## Background
Contractors who drive road and rail tunnels through hard rock by drilling and blasting need a self-propelled three-boom face drilling rig. One operator drills from a cabin; helpers work at the face from a service basket. We expect to sell 20 a year. We are a mid-sized machine builder. Machining, moulding, sheet and plate work, electronics, welding, printing and gear cutting are open to us, in-house or nearby, as are foundries, forges, extruders and makers of hydraulics and drive lines. Our saw and paint booth take lengths up to 6 m.

## Goals
- Drill every hole of a face 13 m wide and 9 m high from one set-up, parallel to the tunnel.
- Drill at least 5 m deep in one pass, with the contractors' 6.1 m rods (T38 to R32) and 48 mm bits.
- Give at least 17 kW of percussion at each drill.
- Carry 450 kg in the basket anywhere at the face.
- Raise the operator at least 0.9 m for drilling.

## Constraints
- Folded for driving: at most 19.5 m long and 3.3 m wide, under 4.2 m of headroom, with 280 mm of ground clearance.
- Mass at most 55 t.
- It drives between faces without mains power and climbs ramps of 1 in 7.
- It drills on the tunnel's supply: 1,000 V, 50 Hz, 233 kW. The supply may be 150 m away and the water 50 m.
- Dripping water, rock dust, constant vibration and falling stones. Cabin and basket roofs must pass ISO 3449.
- Works cost at most 1.1 million euros.

# The design

**Reaching the corners**

The hardest hole is in the top corner, 6.5 m out and 9 m up. I first try fixed, low boom roots. From a root 1.1 m out and 2.6 m up, that corner is √(5.4² + 6.4²) = 8.4 m away square to the tunnel, and the boom must reach forward as well. A boom that long spoils the folded length. So each outer boom stands on a column at the end of a 1.95 m arm, which swings from 72° below level to 48° above and carries the root from 2.57 to 5.87 m high. The boom telescopes by 2.5 m, which puts the wrist 7.6 m from the lift pin. With the arm 30° up, the joints reach the corner at about 35° of lift and 31° of swing, of the boom's 55° and 42°. But the drill lies 1.24 m beside the wrist, which then stands 9.7 m up, above a flat roof. So the last metre of a square top corner is lost. Most blasted tunnels are arched there, so I ask the buyer whether that will do. If not, the feed must tilt well beyond its ±12°, by an angle still to be worked out.

A parallel link keeps each column upright. The column therefore only travels and doesn't tip, and the arm's 160 mm cylinder lifts weight alone. With the arm level it has 503 kN × 0.463 m = 233 kNm, against about 115 kNm for an estimated 6 t. With the arm right up its lever falls to 227 mm, still 114 kNm against 77. The price is paid in the link, which takes the moment of a boom swung sideways. I estimate 560 kN; over 160 × 58 mm of bronze that is 60 MPa, hence the 160 mm pins in forks.

The centre boom and the basket arm sit one above the other on the fixed tower. The basket would be content with a lighter arm, as 450 kg at 8.8 m is only 39 kNm. The cost aim decides otherwise: four equal telescopes and roots per rig mean one set of fixtures. They also bring 80 root links and 160 cylinder links a year, enough to pay for patterns. These links are steel castings with 2° of draft from a middle parting, and their bores, end faces, grease holes and sensor holes are machined. The rest of the steel structure is mostly cut S355 plate and tube, welded, because 20 rigs don't pay for much more tooling.

**Holding a feed ten metres out**

With telescope and feed run out, the middle of the feed beam is 10.6 m ahead of the lift pin. I estimate 200 kNm there with the boom level. One 125 mm cylinder at 250 bar pushes with 307 kN on a 537 mm lever, or 165 kNm: too little. Two side by side give 330 kNm. Splayed as a tripod they also swing the boom, by opposite strokes, so there is no slewing gear. While they hold that load, about 40 kNm remains for swing at full lock. A 10% cross slope asks for 20.

The inner tube is 250 × 300 × 16 mm. At full stroke its pads stand 1,060 mm apart and bear about 105 kN, or 3 MPa on acetal. Even 105 kN × 1.06 m bends the tube to less than 90 MPa. Shims picked at fitting take up the tolerance of rolled tube.

At the wrist, a cylinder on a crank loses half its lever 60° from square. The feed must turn over to reach both walls, so I buy two helical rotary actuators per drill boom, ±190° and ±135°, each of 32 kNm. The feed on its side and run out takes about 28. A short cylinder adds ±12° of tilt.

The feed beam is extruded aluminium, about 140 kg. The same section in steel would weigh 410 kg and add 28 kNm at the lift pin, which would use up the 230 kNm at which I rate the lift. Our saw takes 6 m, so two 3.6 m lengths are welded end to end, with dowelled splice plates on the flanks. Folded stainless strips protect the rails from the acetal V pads.

A cylinder with the drill's full 5.85 m stroke would be 12 m long when extended. Instead, a 63 mm cylinder inside the beam moves two sheaves, and ropes double its travel. For 20 kN at the drill it pushes 40 kN, at 128 bar. The beam is only 160 mm high inside, so those sheaves are 130 mm on 10 mm rope. That is small, and the ropes are wear parts. The feed's extension cylinder presses the rubber nose on the rock with 40 kN, twice the drill's thrust, so the feed doesn't back away.

**The hammer**

Pressure always stands on 251 mm² ahead of the piston's land. A spool lets it on to 679 mm² behind. With 15 bar lost on the way, 679 × 21.5 − 251 × 23 = 8.8 kN; over 37 mm that is 325 J. At 60 blows a second it makes 19.5 kW. Each piston seal sits behind a close bronze bush and a drain, so it never sees the full 230 bar.

A 620 Nm motor turns the rod through 24 and 28 teeth: 720 Nm. Sixty drills a year suit turned and milled 42CrMo4 bodies with drilled, plugged oilways, and pistons and liners of case-hardened 16MnCr5. The flushing head is stainless 316, because water runs through it.

**A carrier under all this**

A 173 kW diesel drives both axles. With 20 kNm at each wheel and a 685 mm radius, it pulls 117 kN. At the full 55 t, a ramp of 1 in 7 with 3% rolling drag needs 92.

For drilling, four jacks lift the rig. Fixed front jacks would stand 2.7 m apart. Sliding outriggers bring that to 4.0 m and raise the righting moment by half. At 250 kN per jack, the bronze pad at the outrigger's mouth takes 250 × 1,280 / 440 = 727 kN, or 43 MPa, and the beam bends to 119 MPa. A foot standing on its edge bends the 90 mm jack rod to 416 MPa, so that rod is tempered 42CrMo4.

The gearbox reaches to 15 mm below the lowered cabin, which leaves no room for a scissor lift. The cabin climbs a box mast behind its rear wall instead, on eight shimmed pads and two cylinders. The engine's shaft passes through the mast. At that hole, an estimated 22 kNm gives 79 MPa.

Three 75 kW pump units, one for each drill boom, can start one after another; with the 8 kVA transformer they make up the 233 kW. The cable reel holds 54 turns of 4.0 m, the hose reel 18 of 3.8 m.

**Hoses, assembly, service**

A plain cable chain bends in one plane and can't also follow 380° of roll-over, so the hoses hang in wrapped loops under each boom's tip, long enough for telescope, extension and wrist together. Eight more run round a drum that follows the drill at half speed. Valve banks sit near each boom's root, each with a driver module on the CAN bus, which saves long runs of coil wiring.

The frame's plates are painted first and then welded, as the whole frame is too long for our booth; the seams are touched up. Then come console arms, jacks, axles and drive line, power units, reels and cabin. Drills, feeds and booms are built aside and hung after that; hoses and covers come last. Greased bushes, capped pins and bolted pad keepers let the wear parts be changed underground.

**Against the brief**

The model below still lacks the larger front tyres, the stronger front axle and the outriggers further forward, the higher jacks, the wider tilt and the pump limiters named here. All of these hold up its release, as do the buyer's answers on corners and charging.

- Face 13 × 9 m: missed in square corners, by up to about a metre at the top. The wrists span 15.4 m with the arms level and reach 12.1 m up at most, but they need room of their own beside the drill; along the walls that is to be tested. The bottom corners are missed too: with the arm right down and the drill in one, the wrist would stand 0.3 m beyond the wall. An arched roof doesn't help there, so a wider tilt has to be worked out whatever the buyer says.
- Hole depth: met, 5.84 m against 5, with the 6.1 m rod.
- Percussion: 19.5 kW calculated, to be tested.
- Basket, 450 kg: load not shown yet; reach missed from the drilling position, to be tested from a second. At the worst end of levelling the cylinder gives 12.4 kNm; the load on the front edge takes 7.2, which leaves 5 for the basket itself. Its own parts must be added up before release; if they take more, the cylinder must grow. With its floor 7 m up, the basket's outer corner stops 0.3 m short of the wall, within arm's reach. But there it stands only 9.9 m ahead of the rear axle, and 13.6 m at most straight ahead, while the feeds' noses stand at 14.3 m even when pulled back. To charge the holes, the rig must drive up again with its feeds turned aside. The buyer must say whether that will do; if not, the basket needs its own arm, reaching at least 4.4 m further forward at the wall.
- Cabin lift: met, 1.1 m against 0.9.
- Length and width: met, 17.4 m of the 19.5 allowed and 2.92 m of 3.3.
- Headroom: to be tested. The lowered cabin is 3.76 m high over its lifting eyes, but the basket's canopy stands 1.58 m above its pin. Its arm must dip at least 7.5°, with the centre boom lower still and the hose loops tied up.
- Ground clearance: missed on loaded tyres. The jack feet are drawn 320 mm up on unloaded ones, which flatten by more than the 40 mm in hand under the load below. The jacks must hang higher, by what the loaded radius of old and new tyres shows. The rear ones lose as much lift; the front ones need a longer stroke, as the larger tyres there raise the frame.
- Mass: 43 t estimated, though adding up the plates points nearer 48; to be weighed. At that mass about 37 t stand on the front axle, which is bought for 40. Nose down on the ramp, with the centre of mass some 1.8 m up, about 3 t more go there, so nothing is in hand. That puts 18.5 t on each front tyre, and 20 on that ramp, far beyond the load tables for 14.00 R24, and a burst could tip the rig. The front needs larger tyres and an axle rated well above 40 t, geared to keep pace with the rear wheels; their sizes have to be worked out, and may cost width and headroom. Axle and outriggers must move forward to make room, as the drawn tyres clear the outriggers by only 30 mm.
- Ramp, without mains power: met, 117 kN against 92 on the diesel alone.
- Supply: 1,000 V met; 233 kW missed, as it adds up the motors' rated outputs. If all three run at full load, their losses take about 12 kW more and the 200 m of cable about 4: 249 in all. Limiters must hold each pump unit to 69 kW, which may cost some rotation speed.
- Distances: met, 200 m of cable for 150 and 60 m of hose for 50.
- ISO 3449: to be tested on both roofs.
- Water, dust and vibration: not shown. The angle sensors are IP67 and the cable glands IP68, but switch cabinet and driver modules still need spray, dust and shaking tests.
- Cost: not costed; parts and hours must be priced against the 1.1 million euros before release. The shared boom, the plate structure and the bought actuators and drive line serve it.

The weld in the middle of the feed beam softens the aluminium where it bends, so its fatigue under the drill's vibration has to be worked out, and the first beam gets a load test.

design.py (build123d, millimetres) builds the pieces and their assembly, and ends with product, the parts list, where each made piece names the folder of its shop programs. Part 1 of 7:

FILE: design.py
"""Three-boom tunnel face drilling rig with high-reach console, lifting cabin and service basket.

x points to the rig's right, y forward, z up; the origin is on the floor under the rear axle.
"""

import math
from collections import defaultdict, namedtuple
from contextlib import contextmanager
from functools import cache, wraps

from build123d import *


def polar(radius, angle):
    return radius * math.cos(math.radians(angle)), radius * math.sin(math.radians(angle))


def ring(pitch_circle, count):
    return [polar(pitch_circle / 2, (k + 0.5) * 360 / count) for k in range(count)]


def grid(us, vs):
    return [(u, v) for u in us for v in vs]


def pair(half, middle=0):
    return middle - half, middle + half


# Finishes and materials
YELLOW, GREY, BLACK, ZINC = "#f2bd12 paint", "#30363b paint", "#17191b paint", "zinc steel"
RUBBER, DUSTY = "black rubber", "#a9a6a3 plastic"
S355, S235, ALLOY, CASE_STEEL = "structural steel S355", "mild steel S235", "alloy steel 42CrMo4", "case-hardening steel 16MnCr5"
ALU, BRONZE, ACETAL, STAINLESS = "aluminium 6061-T6", "phosphor bronze", "acetal (POM)", "stainless steel 304"
EDGE_BREAK = 0.3  # all cut, sawn and milled edges are broken at the bench before coating; it is drawn on the plates that hands meet

# Planes: SIDE has y and z, REAR has x and z (it faces aft), AHEAD has z and x (it faces forward), TOP has x and y
SIDE, REAR, AHEAD, TOP = Plane.YZ, Plane.XZ, Plane.ZX, Plane.XY
RIGHT, LEFT, FORE, AFT, UP, DOWN = (1, 0, 0), (-1, 0, 0), (0, 1, 0), (0, -1, 0), (0, 0, 1), (0, 0, -1)
BOTH, CENTRE, HERE = (-1, 1), [(0, 0)], Location()

# ISO 4017 bolts and ISO 4032 nuts
Metric = namedtuple("Metric", "pitch clear flats head nut")
M = {3: Metric(0.5, 3.4, 5.5, 2, 2.4), 4: Metric(0.7, 4.5, 7, 2.8, 3.2), 6: Metric(1, 6.6, 10, 4, 5.2), 8: Metric(1.25, 9, 13, 5.3, 6.8), 10: Metric(1.5, 11, 16, 6.4, 8.4),
     12: Metric(1.75, 13.5, 18, 7.5, 10.8), 16: Metric(2, 17.5, 24, 10, 14.8), 20: Metric(2.5, 22, 30, 12.5, 18), 24: Metric(3, 26, 36, 15, 21.5)}

# Pins and bushes
FEED_PIN, RAM_PIN, LINK_PIN, MAIN_PIN, PARALLEL_PIN, ARM_PIN = 30, 50, 60, 80, 160, 210
PIN_PLAY, PIN_HEAD, PIN_TAIL, CAP = 0.1, 8, 9, 12
END_PLAY, PRESS, LIGHT_PRESS, BUSH_WALL, BUSH_FLANGE = 0.5, 0.08, 0.04, 5, 5
BUSH_LENGTH = {LINK_PIN: 30, MAIN_PIN: 60, PARALLEL_PIN: 26, ARM_PIN: 90}
CIRCLIP = {30: (28.6, 1.5), 50: (47, 2), 60: (57, 2), 90: (87.6, 2)}  # groove diameter and thickness: DIN 471, and snap ring SW for 90
THRUST = BUSH_FLANGE + END_PLAY  # from a hub's face to its lug

# Hydraulic cylinders; base_eye and rod_eye are the widths of their ends
Ram = namedtuple("Ram", "bore rod stroke closed pin base_eye rod_eye neck")
RAM_BASE, RAM_PISTON, RAM_GLAND = 30, 50, 60

# Drilled oil and water ways; port is the thread at the mouth, to DIN 3852
Way = namedtuple("Way", "mouth along d depth port reamed", defaults=(0, False))
PORT_PITCH, PORT_DEPTH, PORT_DRILL, PORT_STUD = 1.5, 16, 20, 14
POINT = 0.3  # the length of a drill's point, in diameters
NIPPLE, GREASE_WAY = 10, 6


def grease_way(mouth, along, outer, pin):
    """From a nipple on a hub of diameter outer into the gap between its two bushes."""
    return Way(mouth, along, GREASE_WAY, (outer - pin) / 2 - BUSH_WALL + 3, NIPPLE)


# Wear pads of telescopes, outriggers and cabin lift: each spans its wall from corner to corner, on a shim that is picked to leave 0.2 of play
BOOM_PAD, SHORT_PAD, PAD, SHIM, PAD_PLAY, PAD_STUD, PAD_STUD_Z = (180, 200), (190, 100), 8, 0.8, 0.2, 50, (-14, 5)
PAD_GAP = PAD + SHIM + PAD_PLAY

# Boom root, from where the swing axis meets the height of the lift axis
SWING, LIFT, ROLL, CROSS_CUT, TILT = (-42, 42), (-42, 55), (-190, 190), (-135, 135), (-12, 12)
BASE_FACE, BASE_PLATE, BASE_HALF, BASE_Z = 130, 40, 330, (-720, 330)
LIFT_Y, ROOT_LINK_HEIGHT, SWING_LUG, CHEEK = 200, 320, 50, 40
TRIPOD_X, TRIPOD_Y, TRIPOD_Z, RAM_LINK_HEIGHT, RAM_LINK_WIDTH, SHELF = 230, 190, -540, 200, 70, 60
BASE_BOLTS = grid(pair(270), (*pair(270), *pair(100), TRIPOD_Z))
SHELF_PLAY = 1  # at each end of a ram link, as the shelves are set by welding
SHELF_GAP = RAM_LINK_HEIGHT + 2 * (BUSH_FLANGE + SHELF_PLAY)
BALL_X, BALL_Y, BALL_Z, BALL_D, BALL_GAP, BALL_LUG = 110, 1950, -360, 100, 80, 30
FORK_WIDTH = BALL_GAP + 2 * BALL_LUG
LIFT_RAM = Ram(125, 80, 1080, 1450, LINK_PIN, 40, FORK_WIDTH, 125)
SENSOR, FEELER_PEG, FEELER_SEAT, ROOT_FEELER, WRIST_FEELER = (72, 40), 10, 10.2, (115, 185), (140, 55)  # a feeler's radius and reach

# Telescope, from the lift pin
OUTER, INNER = (300, 350, 16), (250, 300, 16)
BALL_LUG_Y, BALL_DROP = (-120, 580), -BALL_Z - OUTER[1] / 2  # from a ball to the ends of its lugs, and to the tube
Universal = namedtuple("Universal", "pin d height eye_pin eye width reach web flare blend")  # an upright barrel, a level eye, and a web that is flare times as deep where it blends into the barrel
ROOT_LINK = Universal(MAIN_PIN, 170, ROOT_LINK_HEIGHT, MAIN_PIN, 170, OUTER[0] - 2 * THRUST, LIFT_Y, 100, 1, 6)
RAM_LINK = Universal(MAIN_PIN, 140, RAM_LINK_HEIGHT, LINK_PIN, 120, RAM_LINK_WIDTH, TRIPOD_Y, 54, 2.1, 15)
OUTER_Y, INNER_Y, FLANGE = (230, 4300), (530, 4425), 30
TELESCOPE_PINS = (330, 4370)
TELESCOPE_RAM = Ram(125, 100, 2500, TELESCOPE_PINS[1] - TELESCOPE_PINS[0], RAM_PIN, OUTER[0] - 2 * OUTER[2] - 1, INNER[0] - 2 * INNER[2] - 1, 60)
TAIL_PAD_Y, MOUTH_PAD_Y, KEEPER, KEEPER_BOLTS = 635, 4195, (140, 12), ring(105, 4)  # run right out, the pads stand 1,060 apart and bear 105 kN
COLLAR, COLLAR_RIM, COLLAR_Y, SCRAPER, RETAINER, SCRAPER_BOLTS = 20, 32, (4050, 4290), 8, 5, grid([167], pair(110))
COVER_Y, COVER_TOP, COVER_BOLTS = (830, 4030), 208, grid(range(1050, 3900, 700), [115])
BUNDLE, BUNDLE_X, BUNDLE_Z, CLAMP_Y = 90, 245, (-60, 50), (1300, 2625, 3950)  # hoses in spiral wrap

# Wrist, from the face of the inner tube's flange
Rotator = namedtuple("Rotator", "flange flange_circle body output output_circle length")
ROLL_UNIT, CROSS_UNIT, ROTATOR_BOLTS, SHEAR_PIN = Rotator(500, 450, 420, 400, 340, 300), Rotator(440, 390, 420, 380, 330, 280), 8, 25
CROSS_CUT_Y, KNEE_TOP, KNEE_X = 650, 130, 110
HEAD_Z = KNEE_TOP + CROSS_UNIT.length
TILT_AT, TILT_FOOT, TILT_HEAD, HEAD_WIDTH, TILT_FEELER_ANGLE = (90, 570), (430, 225), (340, 135), 250, 235
TILT_RAM = Ram(100, 56, 150, 402, RAM_PIN, HEAD_WIDTH - 2 * FLANGE - 1, HEAD_WIDTH + 2 * THRUST - 1, 55)

# Feed holder, from the tilt pin
HOLDER_Y, HOLDER_TOP, HOLDER_SIDE, HOLDER_GAP = (-830, 1630), 280, 15, HEAD_WIDTH + 2 * THRUST
HOLDER_WIDTH = HOLDER_GAP + 2 * HOLDER_SIDE
TABLE_Y, BEAM_AT, EXTENSION_FOOT = (-630, 1500), (-2530, 420), (-770, 228)
EXTENSION_RAM = Ram(80, 63, 1800, 2480, FEED_PIN, HOLDER_GAP - 1, 65, 40)

# Feed, from the middle of the beam's rear end
BEAM_HALF = 3600  # the beam is two lengths welded end to end, as the saw takes 6 m
BEAM = 2 * BEAM_HALF
BEAM_SIDE, BEAM_TOP, BEAM_WALL, BEAM_ROOM, TRACK = 71, 87, 7, 56, 26
RAIL_X, RAIL_Z, RAIL_FLANK, STRIP = 88, 84, 16, 1
STRIP_LENGTH = BEAM / 5  # the middle strips bridge the weld
SPLICE, SPLICE_DOWEL = (440, 100, 10), 170  # a plate on each flank lines the two lengths up and backs their weld
SLIDE_Z, SLIDE_PLATE, SLIDE_HALF, SHOE, SHOE_BOLTS = 120, 20, 140, 200, grid(pair(112), pair(55))
SHOE_V, SHOE_BACK, SHOE_TONGUE = RAIL_X + 1.6, RAIL_X + 11.5, (125, 5)
END_LAP, END_REACH, END_CHEEK, END_PIN_Y, END_BOLTS = 160, 190, 10, 80, grid((30, 130), pair(42))
END_WIDTH = 2 * (BEAM_SIDE + END_CHEEK)
ROPE, SHEAVE_WIDTH, INNER_SHEAVE, END_SHEAVE, END_SHEAVE_Y = 10, 24, 130, 165, 95
END_SHEAVE_Z = (END_SHEAVE - INNER_SHEAVE) / 2
SHEAVE_PLAY, SHEAVE_SEATS, SHEAVE_BUSH = 0.15, {FEED_PIN: 34, RAM_PIN: 55}, 20  # ISO 3547 bushes
ROPE_Z, TAIL_ROPE_X = END_SHEAVE_Z + END_SHEAVE / 2, SHEAVE_WIDTH + SHEAVE_PLAY
FEED_TRAVEL = 5850
FEED_RAM = Ram(63, 50, FEED_TRAVEL // 2, 3170, FEED_PIN, 127, SHEAVE_WIDTH, 35)  # it pushes with 40 kN, and would buckle at 145
CARRIAGE_Y, CARRIAGE_PLATE, CARRIAGE_PINS = BEAM - END_PIN_Y - FEED_RAM.closed, 25, grid((-280, -120, 0), [0])
CRADLE_Y, CRADLE_SHOES, CRADLE_ANCHOR_Y, DRUM_SADDLE_Y, GUIDE_SADDLE_Y, TIE_X = (260, 1080), (400, 980), 690, 100, 4105, 175
DRUM_AT, DRUM_D, DRUM_HEIGHT, DRUM_GROOVES, DRUM_HOSE = (100, -150), 290, 250, range(20, 231, 30), 26
GUIDE_SEAT, GUIDE_POST_Y, NOSE_PLATE, NOSE_PAD, HOSE_BRACKET_Y = 90, 70, 20, (210, 67), 3340
GUIDE_HALF, GUIDE_BOLT_Z = 72, -66

# Rock drill, from its axis at the back
DRILL_Z, DRILL_TOP, DRILL_HALF, DRILL_BORE, DRILL_D, STEM_D, PISTON_D, SHANK_D = 250, 88, 100, 80, 138, 30, 42, 38
DRILL_FOOT, DRILL_PLAY = SLIDE_Z + SLIDE_PLATE - DRILL_Z, 0.06
BACK_HEAD, DRILL_CYLINDER, SPIGOT, CUSHION, PILOT = 140, 160, 20, 6, 10
THRUST_RING, THRUST_SPIGOT, STOP_SLEEVE, DRIVE_PIN, DRIVE_PIN_SEAT = 15, (60, 12), (69, 8), (6, 16), 5.98
LINER_Y, LINER, GUIDE_Y, HOUSING_Y = BACK_HEAD - PILOT, DRILL_CYLINDER + 2 * PILOT, BACK_HEAD + DRILL_CYLINDER, BACK_HEAD + 2 * DRILL_CYLINDER
DAMPER_Y, DAMPER = HOUSING_Y + SPIGOT + CUSHION, DRILL_CYLINDER + PILOT - SPIGOT - CUSHION - THRUST_RING
GEARBOX_Y, GEARBOX, GEAR_ROOM, GEAR_COVER, REGISTER, FLUSH_D = HOUSING_Y + DRILL_CYLINDER, 100, 51, 30, (154, 5), 96
MODULE, DRIVER_TEETH, PINION_TEETH, GEAR_WIDTH, BACKLASH = 5, 28, 24, 40, 0.3
GEAR_Y, MOTOR_X, STOP_Y = GEARBOX_Y + GEARBOX - GEAR_ROOM / 2, -MODULE * (DRIVER_TEETH + PINION_TEETH) / 2, GEARBOX_Y + PILOT + 0.1
DRIVER_Y = STOP_Y + STOP_SLEEVE[1] + 0.4
PINION_SEAT = BUSH_LENGTH[LINK_PIN] + 0.5  # the depth of the cover's blind bore for the pinion's bush
SIDE_BOLTS, SIDE_BOLT, MOTOR_BOLTS, FLUSH_BOLTS = [(70, 55), (-70, -55)], GEARBOX_Y + 50, grid([MOTOR_X], pair(68)), ring(128, 4)
GEAR_COVER_BOLTS, GEAR_COVER_DOWELS, DRILL_FEET = [(78, 66), (78, -88), (-68, 72), (-68, -88)], [(84, -45), (-105, 76)], grid(pair(45), (40, GEARBOX_Y + 25))
CLAMP_HOLES, HEAD_CLAMP_HOLES = grid(pair(15), [-93]) + grid(pair(45), [75]), grid(pair(27), [-92]) + grid(pair(51), [75])  # they hold the blocks on the mill's table
SHANK_Y, SHANK, COUPLING, DRILL_ROD, ROD_THREAD = GEARBOX_Y + 5, 435, 170, 6100, 60
SPLINES, SPLINE_D, SPLINE_WIDTH, SPLINE_Y = 8, 48, 8, (STOP_Y + STOP_SLEEVE[1] - SHANK_Y, 112)  # the shank adapter's straight splines
DRIVE_PINS = ring(49, SPLINES)[::SPLINES // 2]
MOTOR_SHAFT, PINION_BORE, MOTOR_KEY, KEYWAY = 32, 31.96, 10, (10.08, 19.3)  # DIN 6885 key 10 x 8; the keyway is D10, so that the key enters as the pinion is pressed on
SEAL_D, SEAL, FACE_RING, PORT_RING, RING_SEAT, BODY_RING, RING_GROOVE = 45, 8, 56, 12, 1.6, 75, (75.2, 4)  # the O-rings are squeezed by a fifth
REAR_SEAL_Y, LINER_RINGS_Y, DAMPER_RING, FLUSH_SEALS, FLUSH_INLET, DOWEL_Z, DOWEL, DOWEL_SEAT, DOWEL_SLIP = 60, (190, 290), 20, (40, 92), 70, 54, (8, 16), 7.98, 8.02
DOWEL_FLOAT, DOWEL_SLOT_DEPTH = 1, 9  # the gear cover's second dowel stands in a slot that points at the first

# Each piston seal lies between the floor of its bore and a bronze bush. The bush's narrow gap takes the 230 bar, and a gallery at its end drains what leaks, so the seal runs without pressure.
STEM_BUSH, GUIDE_BUSH, GUIDE_BUSH_D, GALLERY, BLEED, SPOT_FACE = 26, 90, 52, 8, 6, 3
FRONT_SEAL = PILOT + RING_SEAT + GUIDE_BUSH

# Percussion, drawn at the blow. 230 bar always stands ahead of the land (251 mm2) and draws the piston back. After 20 mm the land bares the pilot port,
# the spool goes over and lets the pressure behind the land too (679 mm2). No way from the accumulators to there is under 225 mm2, so the stroke loses about 15 bar.
# The piston turns at 37 mm and strikes with 325 J, 60 times a second: 20 kW. Its groove then lets the pilot line off to the return, and the pressure on the spool's step sends the spool back.
PISTON_Y, PISTON_STROKE, LAND_Y, GROOVE_Y = 50, 40, (180, 260), (208, 238)
Channel = namedtuple("Channel", "x z d y")  # along the drill as far as y, then in to the bore
PRESSURE, RETURN, PILOT_LINE, DAMPER_LINE = Channel(30, -46, 11, 272), Channel(-30, -46, 11, 212), Channel(55, 0, 9, 237), Channel(50, -20, 11, DAMPER_Y - CUSHION / 2)
CHANNELS, CROSSING, MAIN_WAY, STEM_END, SPOOL_END, PILOT_X = (PRESSURE, RETURN, PILOT_LINE), 10, 18, 18, 8, 70  # the coned ends of stem and spool seat in the points of their holes
SPOOL_AT, SPOOL_D, SPOOL_STEP, SPOOL_NECK, SPOOL_LANDS, SPOOL, SPOOL_TRAVEL = (106, PRESSURE.z), 20, 25, 10, ((17, 47), (77, 89)), 112, 12
SPOOL_PORT, RING_GALLERY = 30, SPOOL_LANDS[0][1] - SPOOL_LANDS[0][0]  # the gallery is wider than the spool, so the land opens all round
ACCUMULATOR_AT, DAMPER_ACCUMULATOR_AT, MIST_AT, STEM_MIST_Y, REAR_DRAIN_Y = (40, 25), (25, DAMPER_LINE.z), (-20, 14), 20, REAR_SEAL_Y + SEAL + GALLERY / 2
HEAD_GALLERIES = [*[Way((c.x, ACCUMULATOR_AT[0], DRILL_TOP), DOWN, MAIN_WAY - 0.5, DRILL_TOP - c.z + 2, 22) for c in (PRESSURE, RETURN)],
                  Way((0, SPOOL_AT[0], DRILL_FOOT), UP, RING_GALLERY, SPOOL_AT[1] + SPOOL_D / 2 + 5 - DRILL_FOOT, 33),
                  Way((PILOT_X, SPOOL_AT[0], DRILL_FOOT), UP, CROSSING, 8 - DRILL_FOOT, 16), Way((DRILL_HALF, SPOOL_AT[0], PILOT_LINE.z), LEFT, CROSSING - 2, DRILL_HALF - PILOT_LINE.x, 16)]
HEAD_WAYS = [*HEAD_GALLERIES, Way((0, SPOOL_AT[0], DRILL_FOOT), UP, MAIN_WAY, -DRILL_FOOT - 15), *[Way((c.x, 0, c.z), FORE, MAIN_WAY, SPOOL_AT[0] + 4, 22) for c in (PRESSURE, RETURN)],
             *[Way((s * DRILL_HALF, *ACCUMULATOR_AT), (-s, 0, 0), MAIN_WAY - 1, DRILL_HALF - PRESSURE.x + 2, 24) for s in BOTH],
             *[Way((c.x, BACK_HEAD, c.z), AFT, c.d, BACK_HEAD - SPOOL_AT[0] + 6) for c in CHANNELS],
             Way((0, BACK_HEAD, 0), AFT, STEM_D + 0.5, BACK_HEAD - PISTON_Y + PISTON_STROKE - POINT * (STEM_D + 0.5 - STEM_END)),
             Way((0, STEM_MIST_Y, DRILL_TOP), DOWN, 8, DRILL_TOP - 12, 16), Way((0, REAR_DRAIN_Y, DRILL_TOP), DOWN, BLEED, DRILL_TOP - 19, 16),  # oil mist into the stem's room; drain
             Way((DRILL_HALF, *SPOOL_AT), LEFT, SPOOL_STEP, DRILL_HALF - PRESSURE.x - 2, SPOOL_PORT, True),
             Way((DRILL_HALF, *SPOOL_AT), LEFT, SPOOL_D, PORT_STUD + SPOOL + SPOOL_TRAVEL - POINT * (SPOOL_D - SPOOL_END), 0, True)]
GEARBOX_WAYS = [Way((DRILL_HALF, *DAMPER_ACCUMULATOR_AT), LEFT, 10, DRILL_HALF - DAMPER_LINE.x + 5, 24), Way((DAMPER_LINE.x, 0, DAMPER_LINE.z), FORE, DAMPER_LINE.d, DAMPER_ACCUMULATOR_AT[0]),
                Way((*MIST_AT, DRILL_TOP), DOWN, BLEED, 63, 16), Way((MIST_AT[0], GEARBOX - GEAR_ROOM, 50), AFT, 5, GEARBOX - GEAR_ROOM - MIST_AT[1])]  # oil mist to stop sleeve, splines and gears
FLUSH_WAYS = [Way((FLUSH_D / 2 - SPOT_FACE, 0, FLUSH_INLET), LEFT, 16, 29, 22), Way((0, FLUSH_D / 2, FLUSH_SEALS[0] - GALLERY / 2), AFT, 3, 28)]  # water in; the mist blows out below
GUIDE_WAYS = [Way((0, SPOT_FACE - DRILL_D / 2, FRONT_SEAL - GALLERY / 2), FORE, BLEED, 42, 16)]


def cross_way(channel, start):
    """From the far side of a ring that begins at start, over its bore and into the channel; a plug shuts its mouth."""
    spot = Vector(channel.x, -channel.z)
    return Way(tuple(Vector(0, 0, channel.y - start) - spot.normalized() * DRILL_D / 2), tuple(spot.normalized()), CROSSING, round(DRILL_D / 2 + spot.length), 16)


CYLINDER_CROSSINGS, HOUSING_CROSSING = [cross_way(c, BACK_HEAD) for c in CHANNELS], cross_way(DAMPER_LINE, HOUSING_Y)
CYLINDER_WAYS = [*[Way((c.x, -c.z, 0), UP, c.d, c.y - BACK_HEAD + 6) for c in CHANNELS], *CYLINDER_CROSSINGS]
HOUSING_WAYS = [Way((DAMPER_LINE.x, -DAMPER_LINE.z, DRILL_CYLINDER), DOWN, DAMPER_LINE.d, GEARBOX_Y - DAMPER_LINE.y + 6), HOUSING_CROSSING,
                Way((0, SPOT_FACE - DRILL_D / 2, DAMPER_LINE.y - HOUSING_Y), FORE, BLEED, 32, 16)]

# Carrier
WHEELBASE, AXLE_Z, TYRE_D, TYRE_WIDTH, RIM_D, WHEEL_X = 4200, 687, 1370, 376, 610, 1190  # tyres 14.00 R24
HUB_X, WHEEL_DISC, WHEEL_STUDS, KINGPIN_X, STEER, ROCK = 1150, 15, ring(335, 10), 950, 33, 8
FRAME_X, FRAME_SIDE, FRAME_BOTTOM, FRAME_TOP, DECK, BELLY = 500, 40, 452, 1230, 20, 12
FRAME_SEAM_Y = 2450  # the paint booth takes plates to 6 m
FRAME_ROOM, DECK_Z = FRAME_X - FRAME_SIDE, FRAME_TOP + DECK
TAIL_Y, TAIL_WALL, TAIL_BOTTOM, TAIL_TOP, BELLY_Y, BODY_X = -2740, 20, 750, 2270, (-1650, -1120), 1380
BUMPER, BUMPER_HALF, BUMPER_Z = (350, 300, 12), 550, 920
REAR_NOTCH, FRONT_NOTCH, AXLE_SEAT, AXLE_BOLTS = 1010, 870, 40, grid(pair(FRAME_X + 50), pair(170)) + grid(pair(FRAME_ROOM - 50), pair(170))
TRUNNION_Y, TRUNNION, CROSS_PLATE, TRUNNION_BOLTS, BULKHEAD_Y = 250, 90, 40, grid(pair(110), (905, 975)), (-1500, 1950, 3450)
CROSS_Y = TRUNNION_Y + THRUST + TRUNNION
STEER_ARM_Z, STEER_RAM_AT, STEER_EYE = (-60, -20), (-230, -260), 50
TIE_ARM, TIE_ARM_Z = (140, 470), (-165, -125)  # inboard and ahead of the kingpin, so that both wheels run about one point on the front axle's line
OUTER_LOCK = math.degrees(math.atan(1 / (1 / math.tan(math.radians(STEER)) + 2 * KINGPIN_X / WHEELBASE))) - 0.1
TIE_HALF = KINGPIN_X - TIE_ARM[0]
STEER_RAM = Ram(80, 50, 300, 570, RAM_PIN, STEER_EYE, STEER_EYE, 50)
STEER_GRIP = STEER_ARM_Z[1] - STEER_ARM_Z[0] + STEER_EYE + END_PLAY

# Jacks
FRONT_JACK_Y, REAR_JACK_Y, OUTRIGGER_Z, OUTRIGGER_HALF = WHEELBASE + 870, -950, 645, 1215
Girder = namedtuple("Girder", "width height web flange")  # four plates, welded through at the corners; the bevels are left out
OUTRIGGER_BOX, OUTRIGGER_BEAM, OUTRIGGER_X, OUTRIGGER_PINS = Girder(250, 398, 16, 40), Girder(200, 300, 20, 30), (5, 1225), (30, 1162)
OUTRIGGER_PADS, OUTRIGGER_COLLAR = (55, 1160), 25
JACK_TUBE, JACK_Z, JACK_PIN_Z, JACK_LIFT, JACK_SOLE, JACK_WAY_Z, JACK_DOUBLER = (220, 250, 10), (400, 1110), 1060, 180, 20, 1160, 20
OUTRIGGER_WAY_Z, JACK_FLOOR, JACK_GUIDE, JACK_EAR, JACK_BOLTS = 60, 10, 25, (40, 12), grid(pair(62), pair(JACK_TUBE[1] / 2 + 20))
OUTRIGGER_RAM = Ram(63, 40, 665, OUTRIGGER_PINS[1] - OUTRIGGER_PINS[0], FEED_PIN, *[g.width - 2 * g.web - 1 for g in (OUTRIGGER_BOX, OUTRIGGER_BEAM)], 40)
JACK_RAM = Ram(125, 90, 500, 720, RAM_PIN, JACK_TUBE[1] - 2 * JACK_TUBE[2] - 0.4, 0, 45)

# From the tower to the outriggers, decks and floors close the frame to a box: 700 kNm over the axle give 115 MPa, one jack's twist 67 MPa
NOSE_Y, NOSE_TOP, NOSE_KNEE_Y = FRONT_JACK_Y - OUTRIGGER_BOX.width / 2, OUTRIGGER_Z + OUTRIGGER_BOX.height / 2, WHEELBASE + 300
NOSE_SHEET, NOSE_FLOOR_Z, NOSE_WAY = 15, 905, (4720, 870)

# Drive line and power units
CRANK_Z, ENGINE_Y, GEARCASE_Y, PINION_Y, DRIVE_FLANGE, DRIVE_FLANGE_D, SHAFT_BOLTS = 1350, 130, (900, 1500), 400, 20, 133, ring(112, 4)
AXLE_RATIO, HUB_RATIO, FIRST_GEAR, HALF_SHAFT, GEAR_TRAIN_Y, GEAR_TRAIN = 24, 6, 4.8, 50, (80, 120), [(CRANK_Z, 180), (1044, 431.8), (AXLE_Z, 282)]
ENGINE_BOLTS, GEARCASE_BOLTS, FOOT = grid(pair(420), (-720, 0)), grid(pair(FRAME_X - FRAME_SIDE / 2), (1050, 1350)), 20
PUMP_UNITS, PUMP_BOLTS, AUX_BOLTS, SMALL_BOLTS = grid((-530, 0, 530), [-1840]), grid(pair(225), pair(180)), grid(pair(170), pair(260)), grid(pair(110), [0])
CABINET_HALF, CABINET_Y, CABINET_TOP, CABINET_SHEET, LAMP_WAY = 740, -2340, 2245, 8, (210, 2150)
CABINET_WAY, CABINET_WAYS = 60, [*grid((-620, -210, 210), [1950]), (265, 1340), (620, 1950), LAMP_WAY]
SWITCHGEAR = grid((-420, 0, 420), [2020]) + grid((0, 420), [1580])
TRANSFORMER_AT, SIDE_BOX_Y, SIDE_BOX_Z, LOCKER_X, TANK_SHEET = (-450, -2540), (950, 2400), (520, 1220), 1040, 8
BATTERIES, FUEL_TANK_Y, AUX_AT = grid([770], (1610, 2130)), 1350, (1110, -130)
OIL_FILTER_AT, FUEL_FILLER_AT, TANK_SOCKET, SUCTION_AT, SUCTION_D, DUCT_AT, DUCT_Y = (1220, 1300), (770, 1100), 20, (1700, 620), 100, (300, 1050), -1050
TANK_MOUTH, TANK_FLANGE, TANK_BOLTS, OUTLET_AT, EARTH_AT = 110, (200, 12), ring(172, 4), (1100, 570), (620, -2540)
CLEANING_AT, CLEANING_D, CLEANING_BOLTS, CLEANING_LID, DRAIN_AT, CHARGE_BOLTS = (850, 1950), (300, 380), ring(345, 8), 10, (1000, 535), grid(pair(135), pair(70))
BAFFLE_Y, BAFFLE_WAY, EXHAUST_AT, EXHAUST_TUBE, EXHAUST_BOLTS, LUBRICATOR_AT = -856, (680, 1490), (-660, 1970), (89, 2, 220), grid(pair(68), [0]), (0, 3580)
EXHAUST_X, EXHAUST_DROP = (-450, -1140), 140

# Covers and reels
HOOD_X, HOOD_WALL, HOOD_TOP, HOOD_Y, HOOD_SHEET = 830, 25, 2476, (-2300, 190), 4
HOOD_BOLTS = grid(pair(HOOD_X - HOOD_WALL / 2), range(-2150, 200, 740))
FENDER_Z, FENDER_Y, FENDER_X, FENDER = 1570, (-560, 300), 620, 12
FENDER_PATH = [(-860, 1150), (FENDER_Y[0], FENDER_Z), (FENDER_Y[1], FENDER_Z), (900, 1140)]
BAY_Y, HATCH_Z, HATCH_DROP, HATCH_OPEN = (-545, 285), 2425, 920, 90
FLANK_STOP_AT = (1250, 1650)  # an emergency stop on the front wall of each side bay, outside the console's sweep
DOOR_PANEL, SIGNAL_LAMPS, MAIN_SWITCH_AT = (750, 1130, 2250), [(440, 1880), (510, 1880), (280, 1670)], (440, 1680)
CABINET_MOUTH, DOOR_SHEET, DOOR_SLIP, DOOR_HINGE_X, ISOLATOR_AT = (690, 1290, 2190), 6, 20, -DOOR_PANEL[0] - 3, (420, 1560)
DOOR_SEAL, DOOR_SEAL_LAP = (8, 10), 14  # its width and free height, and the wall between it and the cabinet's mouth
TAIL_PANEL_AT, TAIL_PANEL_BOLTS = (1055, 1910), grid((-170, 0, 170), [235]) + grid(pair(170), [-235])
COWL_AT, COWL_DEPTH = (395, -2160), 240
REEL_AT, REEL_D, REEL_CORE, REEL_X, REEL_RIM, SPOKE, SPOKES = (-1650, 1735), 1800, 1020, (880, 1330), (40, 12), 30, 12
REEL_DISC, REEL_HUB_D, REEL_DRIVE, REEL_BOLTS = 6, 180, 250, ring(300, 6)
STEP_Y, STEP_Z, STEP_X = (1200, 1880), (560, 860, 1160, 1460), (1160, 1440)
HINGE_LIFT = 10  # from a hinge's axis to the faces that it is welded on
LATCH_GRIP, LATCH_REACH, LATCH_HOLE, LATCH_SQUARE, TONGUE, STRIKER = 48, 60, 22, 14, 8, (10, 16)  # from a door's face to the tongue, and from the spindle to the striker
CABINET_LATCHES = [(0, CABINET_MOUTH[1] + LATCH_REACH - 8, -90), (CABINET_MOUTH[0] - LATCH_REACH + 8, 1740, 0)]  # x, z and where the tongue points
STRUT_FOOT, STRUT_HEAD, STRUT_LUG, STRUT_THREAD = (-60, 470), (-45, 160), 15, 11  # from the hatch's hinge, outward and down; shut, the spring is past centre
HATCH_STRUT, STRUT_Z = Ram(15, 8, 200, 285, 8, 10, 10, 20), (BAY_Y[1] - BAY_Y[0]) / 2 - STRUT_LUG

# Console: two bent arms on a tower, each with a column that a parallel link keeps upright
TOWER_Y, TOWER_PLATE, ARM_PIVOT, ARM_LENGTH, ARM_ELBOW, ARM_CRANK, ARM_SIDE = (2540, 2900), 40, (520, 2940), 1950, (1546, 350), 500, 30
ARM_RANGE, ARM_Y, ARM_WIDTH, ARM_HUB_D = (-72, 48), sum(TOWER_Y) / 2, TOWER_Y[1] - TOWER_Y[0] - 2 * THRUST, 273
TOWER_DEPTH = TOWER_Y[1] - TOWER_Y[0] + 2 * TOWER_PLATE
ARM_RAM_AT, PARALLEL_AT, PARALLEL_LINK, PARALLEL_EYE = (250, 1050), (120, 505), 60, 300
PARALLEL_FLANGE, PARALLEL_BOLTS = (238, 15), ring(200, 4)
YOKE_AT, YOKE_RIM = (ARM_PIVOT[0] + PARALLEL_AT[0], ARM_PIVOT[1] + PARALLEL_AT[1]), 165
ARM_RAM = Ram(160, 100, 880, 1470, LINK_PIN, TOWER_Y[1] - TOWER_Y[0] - 1, ARM_WIDTH - 2 * ARM_SIDE - 1, 70)
ROOT_Y, COLUMN_ROOT_Z, CENTRE_ROOT_Z, BASKET_ROOT_Z, SEAT_PLATE = 3950, 1480, 2250, 3310, 40
SEAT_Y = ROOT_Y - BASE_FACE - BASE_PLATE - SEAT_PLATE
COLUMN_HALF, COLUMN_SIDE, COLUMN_Z, COLUMN_WAIST, COLUMN_SKIN = 320, 20, (-200, COLUMN_ROOT_Z + BASE_Z[1]), 3400, 12
COLUMN_BACK = TOWER_Y[1] + TOWER_PLATE + PARALLEL_LINK + 2 * THRUST
COLUMN_FRONT = COLUMN_WAIST + 30
VALVE_BOX_Y, VALVE_BOX_Z, VALVE_WALL_Z, LAMP_ARCH_Y, LAMP_ARCH_Z = 3060, (1240, 1640), 1510, 3310, 2300
NOSE_VALVES_AT, CARRIER_VALVES_AT, FLANK_CAMERA_AT = (3340, 2500), (-1190, 2160), (3660, 1450)

# Valve wall: a valve bank and its driver module
BANK_V, MODULE_V = -150, 175
BANK_BOLTS = grid(pair(245), pair(60, BANK_V))
MODULE_SIZE, MODULE_BOLTS, MODULE_FLOOR, MODULE_LID, GLANDS = (280, 190, 44), grid(pair(131), pair(86)), 6, 6, (-80, 0, 80)
MODULE_ROOM, MODULE_WELL, GASKET = (248, 158), (218, 148), 2
LID_SEAL, LID_GROOVE, LID_SEAL_PATH = 5, (6, 3.5), (*[size + 10 for size in MODULE_ROOM], 16)  # a square strip in a groove; length, width and corner radius of their middle line
GLAND_D, GLAND_PITCH = 20, 1.5  # the entry thread of EN 60423
BOARD_SIZE, BOARD_SCREWS, BOARD_Z, GLAND_Z = (240, 150, 2.4), grid((-114, 114), pair(69)), 12, 28

# Cabin, from its underside
CABIN_LOW, CABIN_HALF, CABIN_Y, CABIN_NOSE, CABIN_HEIGHT = 1480, 1050, (450, 2000), (800, 2430), 2184
ROOF_LAMP_Y, VISOR_Y = CABIN_NOSE[1] + 50, CABIN_NOSE[1] + 90  # the raised console arms pass 25 ahead of the visor
CABIN_FLOOR, CABIN_ROOF, CABIN_SKIN, CORNER_POST, POST, GLASS = 20, 15, 4, 100, 70, 6
LOOM_Z, LOOM_WAY = CABIN_HEIGHT - CABIN_ROOF - 20, 20
WAIST_Z, SILL_Z, FASCIA_Z, FRONT_SILL_Z, DOOR_Y, GLASS_LAP = 965, 1160, 1990, 700, (1140, CABIN_Y[1] - POST), 30
DOOR_WIDTH, DOOR_MIDDLE, DOOR_HALF = DOOR_Y[1] - DOOR_Y[0] - 8, (CABIN_FLOOR + FASCIA_Z) / 2, (FASCIA_Z - CABIN_FLOOR) / 2 - 5
DOOR_LIGHTS, DOOR_HANDLE_Z, DOOR_LATCH_AT, GRAB_RAIL = ((110, 660, -170, 900), (110, 660, -560, -300)), (-480, -20), (DOOR_WIDTH - LATCH_REACH - 6, 130), 680
MAST, MAST_SLEEVE, MAST_TOP, SLEEVE_Z, CABIN_BEARER = (300, 150, 12), (350, 200, 16), 3160, (-50, 570), 25
MAST_Y = CABIN_Y[0] - CABIN_SKIN - 20 - MAST_SLEEVE[1] / 2
CABIN_RAM, CABIN_RAM_X, CABIN_RAM_Y, CABIN_RAM_Z = Ram(63, 40, 1100, 1320, FEED_PIN, 41, 41, 40), 250, 280, 660
CABIN_LUG_Z = CABIN_RAM_Z + CABIN_RAM.closed - CABIN_LOW
SEAT_AT, DESKS, PEDESTAL_BOLTS = (0, 1350), grid(pair(520), [1950]), grid(pair(110), pair(110))
PEDALS_AT, OVERHEAD_AT, OVERHEAD_LAMPS, SPOT_LAMPS, FRONT_WIPER_AT = (0, 2050), (800, 1950), (20, 200), grid(pair(475), [ROOF_LAMP_Y]), (0, 650)
ROOF_LAMPS, CEILING_LAMPS, ROOF_EYES, WIPER_AT = grid((-690, -260, 260, 690), [ROOF_LAMP_Y]), grid(pair(540), (800, 1700)), [(-130, 900), (870, 620)], (-80, 920)

# Basket, from its levelling pin
LEVEL, LEVEL_Y, LEVEL_FOOT, LEVEL_HEAD, LEVEL_FEELER_ANGLE = (-55, 42), 835, (100, -170), (0, -200), 150
LEVEL_RAM = Ram(80, 50, 310, 565, RAM_PIN, TILT_RAM.base_eye, TILT_RAM.rod_eye, 55)
BASKET_HALF, BASKET_Y, BASKET_FLOOR, RAIL_D, RAIL_HEIGHTS, CANOPY_Z, CANOPY_POST_X = 650, (330, 1630), -150, 40, (550, 1100), 1720, 445
BASKET_MIDDLE, CANOPY_POST_Y, SHIELD_Z, SHIELD_BOLTS = sum(BASKET_Y) / 2, BASKET_Y[0] + 100, (980, 1370), (1170, 1330)  # the top rail stays the canopy's posts
RAIL_TUBE, LADDER_TUBE, HANDLE_TUBE = (RAIL_D, 3, 140), (RAIL_D, 3, 100), (20, 2, 40)  # diameter, wall, bend radius
RAIL_HALF, COPE, LADDER_HALF, LADDER_DROP, HANDLE_REACH = BASKET_HALF - 30, 5, 250, 1020, 85
GATE_HALF, GATE_SLEEVE, GATE_HEIGHT, HAND_RAIL_Z, CONTROLS_Z = 250, (50, 50, 4), 80, RAIL_HEIGHTS[1] - 130, 1050
GATE_REST = math.sqrt((RAIL_D / 2) ** 2 - (RAIL_D - GATE_SLEEVE[0] / 2) ** 2)  # from a rail's axis to where the sleeve meets it
BASKET_POSTS = grid(pair(RAIL_HALF), pair(400, BASKET_MIDDLE)) + grid(pair(GATE_HALF), pair(RAIL_HALF, BASKET_MIDDLE))

# Hoses and cables
WIRE, MODULE_LEAD, LEAD, MAINS, SMALL_HOSE, HOSE, BIG_HOSE, TRAILING_CABLE, WATER_HOSE, CHARGE_HOSE = 10, 12, 16, 28, 20, 32, 50, 42, 63, 70
BANK_PORTS, BANK_TOP, GLAND_V, BUNDLE_START = range(-198, 199, 44), 110, MODULE_V - MODULE_SIZE[1] / 2 - 24, 900
CHEEK_WAYS, CONSOLE_LOOP = (1900, 3150), 2600  # the loop reaches a column at its highest
WRIST_SLACK, FEED_SLACK = 400, 1100  # in the loops under a boom's tip, for roll-over and cross-cut at full reach

# The rig at work: swing and cross-cut count to the left; hoses is the side of the boom on which they run
Pose = namedtuple("Pose", "arm swing lift telescope roll cross_cut tilt extension hoses")
POSES = {"centre": Pose(None, 8, -8, 200, 0, -8, 7, 0, -1), "left": Pose(-32, 32, -14, 100, 0, -17, -7, 0, 1), "right": Pose(-63, -9, 1.5, 250, 0, 0, 0.5, 0, -1)}
BASKET_POSE = Pose(None, 4.5, 2.5, 100, None, None, None, None, 1)


# ---- Features

PIECES = {}


def title(make):
    return make.__name__.removeprefix("make_").replace("_", " ").capitalize()


def made(finish, material=S355, **more):
    """Lists a piece that the maker makes."""
    def listed(make):
        PIECES[title(make)] = {"folder": make.__name__.removeprefix("make_"), "material": material, "finish": finish, **more}
        return cache(make)
    return listed


def deburred(blank):
    """Breaks the cut edges of a plate or folded sheet that lies open to the hand."""
    @wraps(blank)
    def make():
        sheet = blank()
        return sheet.chamfer(EDGE_BREAK, None, cut_edges(sheet))
    make.blank = blank
    return make


def cut_edges(sheet):
    """The edges of outline and windows on both faces."""
    areas, beside = {face: face.area for face in sheet.faces()}, defaultdict(list)
    for face in areas:
        for edge in face.edges():
            beside[edge].append(face)
    largest, cuts = max(areas.values()), []
    skin = [face for face, area in areas.items() if area > 0.95 * largest]
    for face in skin:
        for edge in (*face.outer_wire().edges(), *(e for wire in face.inner_wires() for e in wire.edges() if not e.is_closed)):
            for other in (f for f in beside[edge] if f not in skin):
                if other.normal_at(edge @ 0.5).dot(face.normal_at(edge @ 0.5)) > 0.5:
                    skin.append(other)  # on over a bend
                else:
                    cuts.append(edge)
    return cuts


def bought(name, finish, kg=None, material="steel", **more):
    """Lists a unit that is bought; without kg it is solid as drawn."""
    def listed(make):
        PIECES[title(make)] = {"bought": name, "material": material, "finish": finish, **({"grams": round(kg * 1000)} if kg else {}), **more}
        return cache(make)
    return listed


def threads(plane, d, spots, start, end, male=False, pitch=None):
    return [{"male": male, "d": d, "pitch": pitch or M[d].pitch, "from": tuple(plane.from_local_coords((u, v, start))), "to": tuple(plane.from_local_coords((u, v, end)))} for u, v in spots]


def port_thread(d, length=PORT_STUD):
    return threads(TOP, d, CENTRE, 0, -length, True, PORT_PITCH)


def mirrored(*half):
    """The corners of an outline that is symmetric about its second axis."""
    return [*half, *[(-c[0], *c[1:]) for c in reversed(half) if c[0]]]


def rounded(points, radii, closed):
    """Lines through points, with an arc at each corner that has a radius."""
    ends, edges = [], []
    for k, (b, r) in enumerate(zip(points, radii)):
        if not r:
            ends.append((b, None, b))
            continue
        u, v = (points[k - 1] - b).normalized(), (points[(k + 1) % len(points)] - b).normalized()
        half = math.radians(u.get_angle(v)) / 2
        ends.append((b + u * (r / math.tan(half)), b + (u + v).normalized() * (r / math.sin(half) - r), b + v * (r / math.tan(half))))
    for k, (a, middle, b) in enumerate(ends):
        if middle is not None:
            edges.append(Edge.make_three_point_arc(a, middle, b))
        following = ends[(k + 1) % len(ends)][0]
        if (closed or k + 1 < len(ends)) and (following - b).length > 1e-6:
            edges.append(Edge.make_line(b, following))
    return Wire(edges)


def outline(*corners):
    """A sketch from corners (u, v) or (u, v, radius)."""
    face = Face(rounded([Vector(*c[:2]) for c in corners], [c[2] if len(c) > 2 else 0 for c in corners], True))
    return face if face.normal_at().Z > 0 else outline(*reversed(corners))


def panel(u0, u1, v0, v1, radius=0):
    return outline((u0, v0, radius), (u1, v0, radius), (u1, v1, radius), (u0, v1, radius))


def belt(*circles):
    """A sketch drawn anticlockwise round circles (u, v, radius); 0 is a corner, a negative radius a hollow."""
    runs, edges = [], []
    for a, b in zip(circles, (*circles[1:], circles[0])):
        reach = math.hypot(b[0] - a[0], b[1] - a[1])
        runs.append(math.degrees(math.atan2(b[1] - a[1], b[0] - a[0]) - math.acos((a[2] - b[2]) / reach)))
    on = lambda c, angle: Vector(*c[:2]) + Vector(*polar(c[2], angle))
    for k, c in enumerate(circles):
        if c[2]:
            sweep_angle = (runs[k] - runs[k - 1]) % 360 - 360 * (c[2] < 0)
            edges.append(Edge.make_three_point_arc(on(c, runs[k - 1]), on(c, runs[k - 1] + sweep_angle / 2), on(c, runs[k])))
        edges.append(Edge.make_line(on(c, runs[k]), on(circles[(k + 1) % len(circles)], runs[k])))
    return Face(Wire(edges))


def plate(plane, thickness, sketch):
    """Extrudes a sketch evenly to both sides of its plane."""
    prism(plane, sketch, *pair(thickness / 2))


def prism(plane, sketch, start, end, mode=Mode.ADD):
    extrude(plane.offset(start) * sketch, end - start, dir=plane.z_dir, mode=mode)


def window(plane, sketch, start=-9000, end=9000):
    prism(plane, sketch, start, end, Mode.SUBTRACT)


def block(xs, ys, zs, radius=0):
    prism(TOP, panel(*xs, *ys, radius), *zs)


def boss(plane, d, start, end, spots=CENTRE, mode=Mode.ADD):
    with Locations(plane.offset((start + end) / 2)), Locations(*spots):
        Cylinder(d / 2, abs(end - start), mode=mode)


def holes(plane, d, spots=CENTRE, start=-9000, end=9000):
    boss(plane, d, start, end, spots, Mode.SUBTRACT)


def drilled(plane, d, spots, mouth, bottom):
    """Blind holes that end in a drill's point."""
    point = bottom + math.copysign(POINT * d, bottom - mouth)
    for spot in spots:
        turned(plane, (0, mouth), (d, mouth), (d, bottom), (0, point), at=spot, mode=Mode.SUBTRACT)


def tapped(plane, d, spots, mouth, bottom):
    """Blind threads, drilled three pitches deeper."""
    holes(plane, d, spots, mouth, bottom)
    drilled(plane, d - M[d].pitch, spots, mouth, bottom + math.copysign(3 * M[d].pitch, bottom - mouth))


def drill_ways(ways):
    for way in ways:
        face = Plane(way.mouth, z_dir=way.along)
        drilled(face, way.d, CENTRE, 0, way.depth)
        if way.port:
            holes(face, way.port, CENTRE, -1, PORT_DEPTH)
            drilled(face, way.port - PORT_PITCH, CENTRE, 0, PORT_DRILL)


def turned(plane, *profile, at=(0, 0), mode=Mode.ADD):
    """Revolves corners (diameter, height) or (diameter, height, radius) about the plane's normal."""
    origin = plane.from_local_coords((*at, 0))
    section = Plane(origin, plane.x_dir, -plane.y_dir) * outline(*[(c[0] / 2, *c[1:]) for c in profile])
    revolve(section, Axis(origin, plane.z_dir), mode=mode)


def sleeve(plane, outer, bore, start, end, edge=1):
    """A ring or, without a bore, a plug, with every edge chamfered."""
    inside = [(bore + 2 * edge, end), (bore, end - edge), (bore, start + edge), (bore + 2 * edge, start)] if bore else [(0, end), (0, start)]
    turned(plane, (outer - 2 * edge, start), (outer, start + edge), (outer, end - edge), (outer - 2 * edge, end), *inside)


def hexagon(flats):
    return outline(*[polar(flats / math.sqrt(3), 60 * k) for k in range(6)])


def hollow_section(plane, size, start, end):
    """EN 10219 tube; size is width, height and wall."""
    width, height, wall = size
    prism(plane, panel(*pair(width / 2), *pair(height / 2), 2 * wall), start, end)
    window(plane, panel(*pair(width / 2 - wall), *pair(height / 2 - wall), wall))


def folded(plane, thickness, path, start, end, radius=None):
    """Bent sheet: path is one face of the section, and the metal lies on its left."""
    radius = radius or 1.5 * thickness
    points = [Vector(*p) for p in path]
    normals = [Vector(0, 0, 1).cross(b - a).normalized() for a, b in zip(points, points[1:])]
    near, far = [], []
    for p, a, b in zip(points, (normals[0], *normals), (*normals, normals[-1])):
        turn, q = a.cross(b).Z, p + (a + b) * (thickness / (1 + a.dot(b)))
        near.append((p.X, p.Y, (radius + thickness * (turn > 0)) * (abs(turn) > 1e-6)))
        far.append((q.X, q.Y, (radius + thickness * (turn < 0)) * (abs(turn) > 1e-6)))
    prism(plane, outline(*near, *reversed(far)), start, end)


def bent_tube(d, wall, radius, *points):
    path = rounded([Vector(*p) for p in points], [0, *[radius] * (len(points) - 2), 0], False)
    mouth = Plane(points[0], z_dir=Vector(*points[1]) - Vector(*points[0]))
    sweep(Face(Wire.make_circle(d / 2, mouth), [Wire.make_circle(d / 2 - wall, mouth)] if wall else []), path)


# ---- Standard parts, pins, bushes and cylinders


@cache
def make_bolt(d, length):
    with BuildPart() as p:
        prism(TOP, hexagon(M[d].flats), 0, M[d].head)
        boss(TOP, d, -length, 0)
    return p.part


@cache
def make_nut(d):
    with BuildPart() as p:
        prism(TOP, hexagon(M[d].flats), 0, M[d].nut)
        holes(TOP, d)
    return p.part


@cache
def make_circlip(d):
    groove, thickness = CIRCLIP[d]
    with BuildPart() as p:
        boss(TOP, d + 10, 0, thickness)
        holes(TOP, groove)
        window(TOP, panel(0, d, -2, 2))
    return p.part


@cache
def make_o_ring(bore, cord):
    corners = ring(cord / math.cos(math.pi / 8), 8)
    with BuildPart() as p:  # the round cord as an octagon
        turned(TOP, *[(bore + cord + 2 * u, v) for u, v in corners])
    return p.part

def clip_pin(d, grip):
    """A headed pin with a DIN 471 groove."""
    (groove, clip), shank, head = CIRCLIP[d], d - PIN_PLAY, d + 9
    seat, tip = grip + END_PLAY, grip + PIN_TAIL
    with BuildPart() as p:
        turned(TOP, (0, -PIN_HEAD), (head - 2, -PIN_HEAD), (head, 1 - PIN_HEAD), (head, 0), (shank, 0), (shank, tip - 1), (shank - 2, tip), (0, tip))
        turned(TOP, (groove, seat), (head, seat), (head, seat + clip + 0.1), (groove, seat + clip + 0.1), mode=Mode.SUBTRACT)
    return p.part


def capped_pin(d, grip):
    shank, head = d - PIN_PLAY * d / MAIN_PIN, d + 18
    with BuildPart() as p:
        turned(TOP, (0, -CAP), (head - 4, -CAP), (head, 2 - CAP), (head, 0), (shank, 0), (shank, grip - 1), (shank - 2, grip), (0, grip))
        tapped(TOP, 20, CENTRE, grip, grip - 34)
        tapped(TOP, 12, CENTRE, -CAP, 20 - CAP)  # for a puller or the angle sensor
    return p.part


def pin_cap(d):
    with BuildPart() as p:
        boss(TOP, d + 28, 0, CAP)
        holes(TOP, M[20].clear)
    return p.part


def bush(pin):
    """Its bore is turned over size by as much as it closes when it is pressed in."""
    d, seat, flange, length = pin + LIGHT_PRESS, seat_of(pin) + LIGHT_PRESS, pin + 34, BUSH_LENGTH[pin]
    with BuildPart() as p:
        turned(TOP, (d + 2, -BUSH_FLANGE), (flange, -BUSH_FLANGE), (flange, 0), (seat, 0), (seat, length - 2), (seat - 1.5, length), (d + 2, length), (d, length - 1), (d, 1 - BUSH_FLANGE))
    return p.part


def seat_of(pin):
    return pin + 2 * BUSH_WALL


def ram_name(ram):
    return f"hydraulic cylinder {ram.bore}/{ram.rod} x {ram.stroke}, 250 bar, with self-lubricating eye bushes, load-holding valves"


def ram_tube(ram):
    return round(ram.bore * 1.2)


def ram_eye(ram):
    return round(ram.pin * 1.65)


def ram_mouth(ram):
    return ram.neck + RAM_BASE + RAM_PISTON + ram.stroke + RAM_GLAND


def ram_body(ram, ports=True):
    """Barrel with bore and gland, along y from the base pin."""
    tube, mouth = ram_tube(ram), ram_mouth(ram)
    boss(AHEAD, tube, ram.neck, mouth)
    if ports:
        block(pair(tube / 4), (ram.neck + 20, ram.neck + 110), (0, tube / 2 + 24))  # load-holding valve
        block(pair(14), pair(14, mouth - RAM_GLAND), (0, tube / 2 + 16))
    holes(AHEAD, ram.bore, CENTRE, ram.neck + RAM_BASE, mouth - RAM_GLAND)
    holes(AHEAD, ram.rod + 0.1, CENTRE, mouth - RAM_GLAND, mouth)


def ram_plunger(ram, end):
    boss(AHEAD, ram.bore - 0.1, ram.neck + RAM_BASE, ram.neck + RAM_BASE + RAM_PISTON)
    boss(AHEAD, ram.rod, ram.neck + RAM_BASE, end)


def barrel(ram, ports=True):
    with BuildPart() as p:
        ram_body(ram, ports)
        boss(SIDE, ram_eye(ram), *pair(ram.base_eye / 2))
        block(pair(min(ram.base_eye, ram.bore) * 0.4), (0, ram.neck), pair(ram.pin * 0.4))
        holes(SIDE, ram.pin)
    return p.part


def piston_rod(ram):
    shoulder = ram.closed - ram_eye(ram) / 2 - 5
    with BuildPart() as p:
        ram_plunger(ram, shoulder)
        boss(SIDE, ram_eye(ram), *pair(ram.rod_eye / 2), [(ram.closed, 0)])
        block(pair(min(ram.rod_eye, ram.rod) * 0.45), (shoulder, ram.closed), pair(ram.rod * 0.4))
        holes(SIDE, ram.pin, [(ram.closed, 0)])
    return p.part


@made("bronze", BRONZE)
def make_link_bush():
    return bush(LINK_PIN)


@made("bronze", BRONZE)
def make_main_bush():
    return bush(MAIN_PIN)


@made(ZINC)
def make_main_pin_cap():
    return pin_cap(MAIN_PIN)


@bought("grease nipple DIN 71412 A, M10 x 1.5 taper", ZINC, threads=port_thread(NIPPLE, 9))
def make_grease_nipple():
    with BuildPart() as p:
        turned(TOP, (0, -9), (NIPPLE, -9), (NIPPLE, 0), (7, 3), (5, 7), (6.5, 8.5), (4, 11), (0, 11))
        prism(TOP, hexagon(11), 0, 3)
    return p.part


def pad_plate(size, thickness, bore):
    with BuildPart() as p:
        block(pair(size[0] / 2), pair(size[1] / 2), (0, thickness), 6)
        holes(TOP, bore)
    return p.part


@made("white plastic", ACETAL)
def make_boom_pad():
    return pad_plate(BOOM_PAD, PAD, PAD_STUD)


@made("stainless steel", STAINLESS)
def make_boom_shim():
    return pad_plate(BOOM_PAD, SHIM, PAD_STUD + 0.2)


@made("bronze", BRONZE)
def make_short_pad():
    return pad_plate(SHORT_PAD, PAD, PAD_STUD)


@made("stainless steel", STAINLESS)
def make_short_shim():
    return pad_plate(SHORT_PAD, SHIM, PAD_STUD + 0.2)


@made(ZINC)
def make_pad_stud():
    with BuildPart() as p:
        sleeve(TOP, PAD_STUD + LIGHT_PRESS, 0, *PAD_STUD_Z)
        holes(TOP, 12)  # for a puller
    return p.part


# ---- Boom root


@made(YELLOW)
@deburred
def make_boom_base_plate():
    with BuildPart() as p:
        plate(REAR, BASE_PLATE, panel(*pair(BASE_HALF), *BASE_Z, 40))
        holes(REAR, M[24].clear, BASE_BOLTS)
    return p.part


@made(YELLOW)
def make_swing_lug():
    with BuildPart() as p:
        plate(TOP, SWING_LUG, belt((-200, -BASE_FACE, 0), (200, -BASE_FACE, 0), (0, 0, 95)))
        holes(TOP, MAIN_PIN)
    return p.part


@made(YELLOW)
@deburred
def make_tripod_shelf():
    with BuildPart() as p:
        plate(TOP, SHELF, belt((-315, -BASE_FACE, 0), (315, -BASE_FACE, 0), (TRIPOD_X, 0, 80), (0, 90, -140), (-TRIPOD_X, 0, 80)))
        holes(TOP, MAIN_PIN, grid(pair(TRIPOD_X), [0]))
    return p.part


def link_casting(link):
    """Two crossed barrels and their web, drafted from the parting at x = 0."""
    end, half = link.eye - link.width * math.tan(math.radians(2)), link.width / 2
    boss(TOP, link.d, *pair(link.height / 2))
    turned(SIDE, (0, -half), (end, -half), (link.eye, 0, 300), (end, half), (0, half), at=(link.reach, 0))
    loft([REAR.offset(-y) * outline(*mirrored((0, -0.37 * d, 60), (link.web / 2, -0.35 * d, 10), (link.web / 2, 0.35 * d, 10), (0, 0.37 * d, 60)))
          for y, d in ((0, link.flare * link.eye), (link.reach, link.eye))], ruled=True)
    seams = edges(Select.NEW)
    fillet([e for e in seams if e.center().Y < link.reach / 2], link.blend)
    fillet([e for e in seams if e.center().Y > link.reach / 2], 6)


def link_ways(link):
    return [grease_way((link.d / 2, 0, 0), LEFT, link.d, link.pin), grease_way((0, link.reach, link.eye / 2), DOWN, link.eye, link.eye_pin)]


FEELER_WAYS = [Way((0, ROOT_FEELER[0], 63), DOWN, FEELER_SEAT, 22), Way((ROOT_LINK.web / 2, LIFT_Y - ROOT_FEELER[0], 0), LEFT, FEELER_SEAT, 35)]


def universal_link(link, ways=()):
    with BuildPart() as p:
        link_casting(link)
        holes(TOP, seat_of(link.pin))
        holes(SIDE, seat_of(link.eye_pin), [(link.reach, 0)])
        drill_ways([*link_ways(link), *ways])
    return p.part


@made(YELLOW, "cast steel")
def make_root_link():
    return universal_link(ROOT_LINK, FEELER_WAYS)


@made(YELLOW, "cast steel")
def make_ram_link():
    return universal_link(RAM_LINK)


@made("steel", ALLOY)
def make_swing_pin():
    return capped_pin(MAIN_PIN, ROOT_LINK_HEIGHT + 2 * (THRUST + SWING_LUG))


@made("steel", ALLOY)
def make_lift_pin():
    return capped_pin(MAIN_PIN, OUTER[0] + 2 * CHEEK)


@made("steel", ALLOY)
def make_shelf_pin():
    return capped_pin(MAIN_PIN, SHELF_GAP + 2 * SHELF)


@made("steel", ALLOY)
def make_fork_pin():
    return clip_pin(LINK_PIN, FORK_WIDTH)


@bought(ram_name(LIFT_RAM), GREY, 68)
def make_lift_barrel():
    with BuildPart() as p:
        ram_body(LIFT_RAM)
        plate(SIDE, LIFT_RAM.base_eye, belt((0, 0, 70), (LIFT_RAM.neck, -55, 0), (LIFT_RAM.neck, 55, 0)))
        Sphere(BALL_D / 2 + 0.05, rotation=(0, 90, 0), mode=Mode.SUBTRACT)
    return p.part


@bought(ram_name(LIFT_RAM), "chrome", 60)
def make_lift_rod():
    eye = LIFT_RAM.closed
    with BuildPart() as p:
        ram_plunger(LIFT_RAM, eye - 100)
        plate(SIDE, FORK_WIDTH, belt((eye, 0, 60), (eye - 100, 48, 0), (eye - 100, -48, 0)))
        window(TOP, panel(*pair(RAM_LINK_WIDTH / 2 + THRUST), eye - 72, eye + 72))
        holes(SIDE, LINK_PIN, [(eye, 0)])
    return p.part


@bought(ram_name(LIFT_RAM), "steel", 2)
def make_lift_ball():
    with BuildPart() as p:  # inner ring of the spherical bearing in the barrel's eye
        Sphere(BALL_D / 2, rotation=(0, 90, 0))
        boss(SIDE, 70, *pair((BALL_GAP - END_PLAY) / 2))
        holes(SIDE, LINK_PIN)
    return p.part


SENSOR_NAME = "absolute angle sensor with feeler arm, CAN, 24 V, IP67, M12 stud"


@bought(SENSOR_NAME, "#a9b0b4 paint", 0.6, "aluminium", threads=threads(TOP, 12, CENTRE, 0, -15, True))
def make_angle_sensor():
    width, height = SENSOR
    with BuildPart() as p:
        block(pair(width / 2), pair(width / 2), (0, height), 8)
        boss(TOP, 12, -15, 0)
        holes(TOP, FEELER_PEG + PIN_PLAY, CENTRE, 15, height)
    return p.part


def feeler(radius, reach):
    """The sensor's shaft and arm; the peg stands in the next link and turns them."""
    arm = SENSOR[1] + 1
    with BuildPart() as p:
        boss(TOP, FEELER_PEG, 15 + END_PLAY, arm)
        prism(TOP, belt((0, 0, 14), (radius, 0, 10)), arm, arm + 5)
        boss(TOP, FEELER_PEG, -reach, arm, [(radius, 0)])
    return p.part


@bought(SENSOR_NAME, "stainless steel")
def make_root_feeler():
    return feeler(*ROOT_FEELER)


@bought(SENSOR_NAME, "stainless steel")
def make_wrist_feeler():
    return feeler(*WRIST_FEELER)
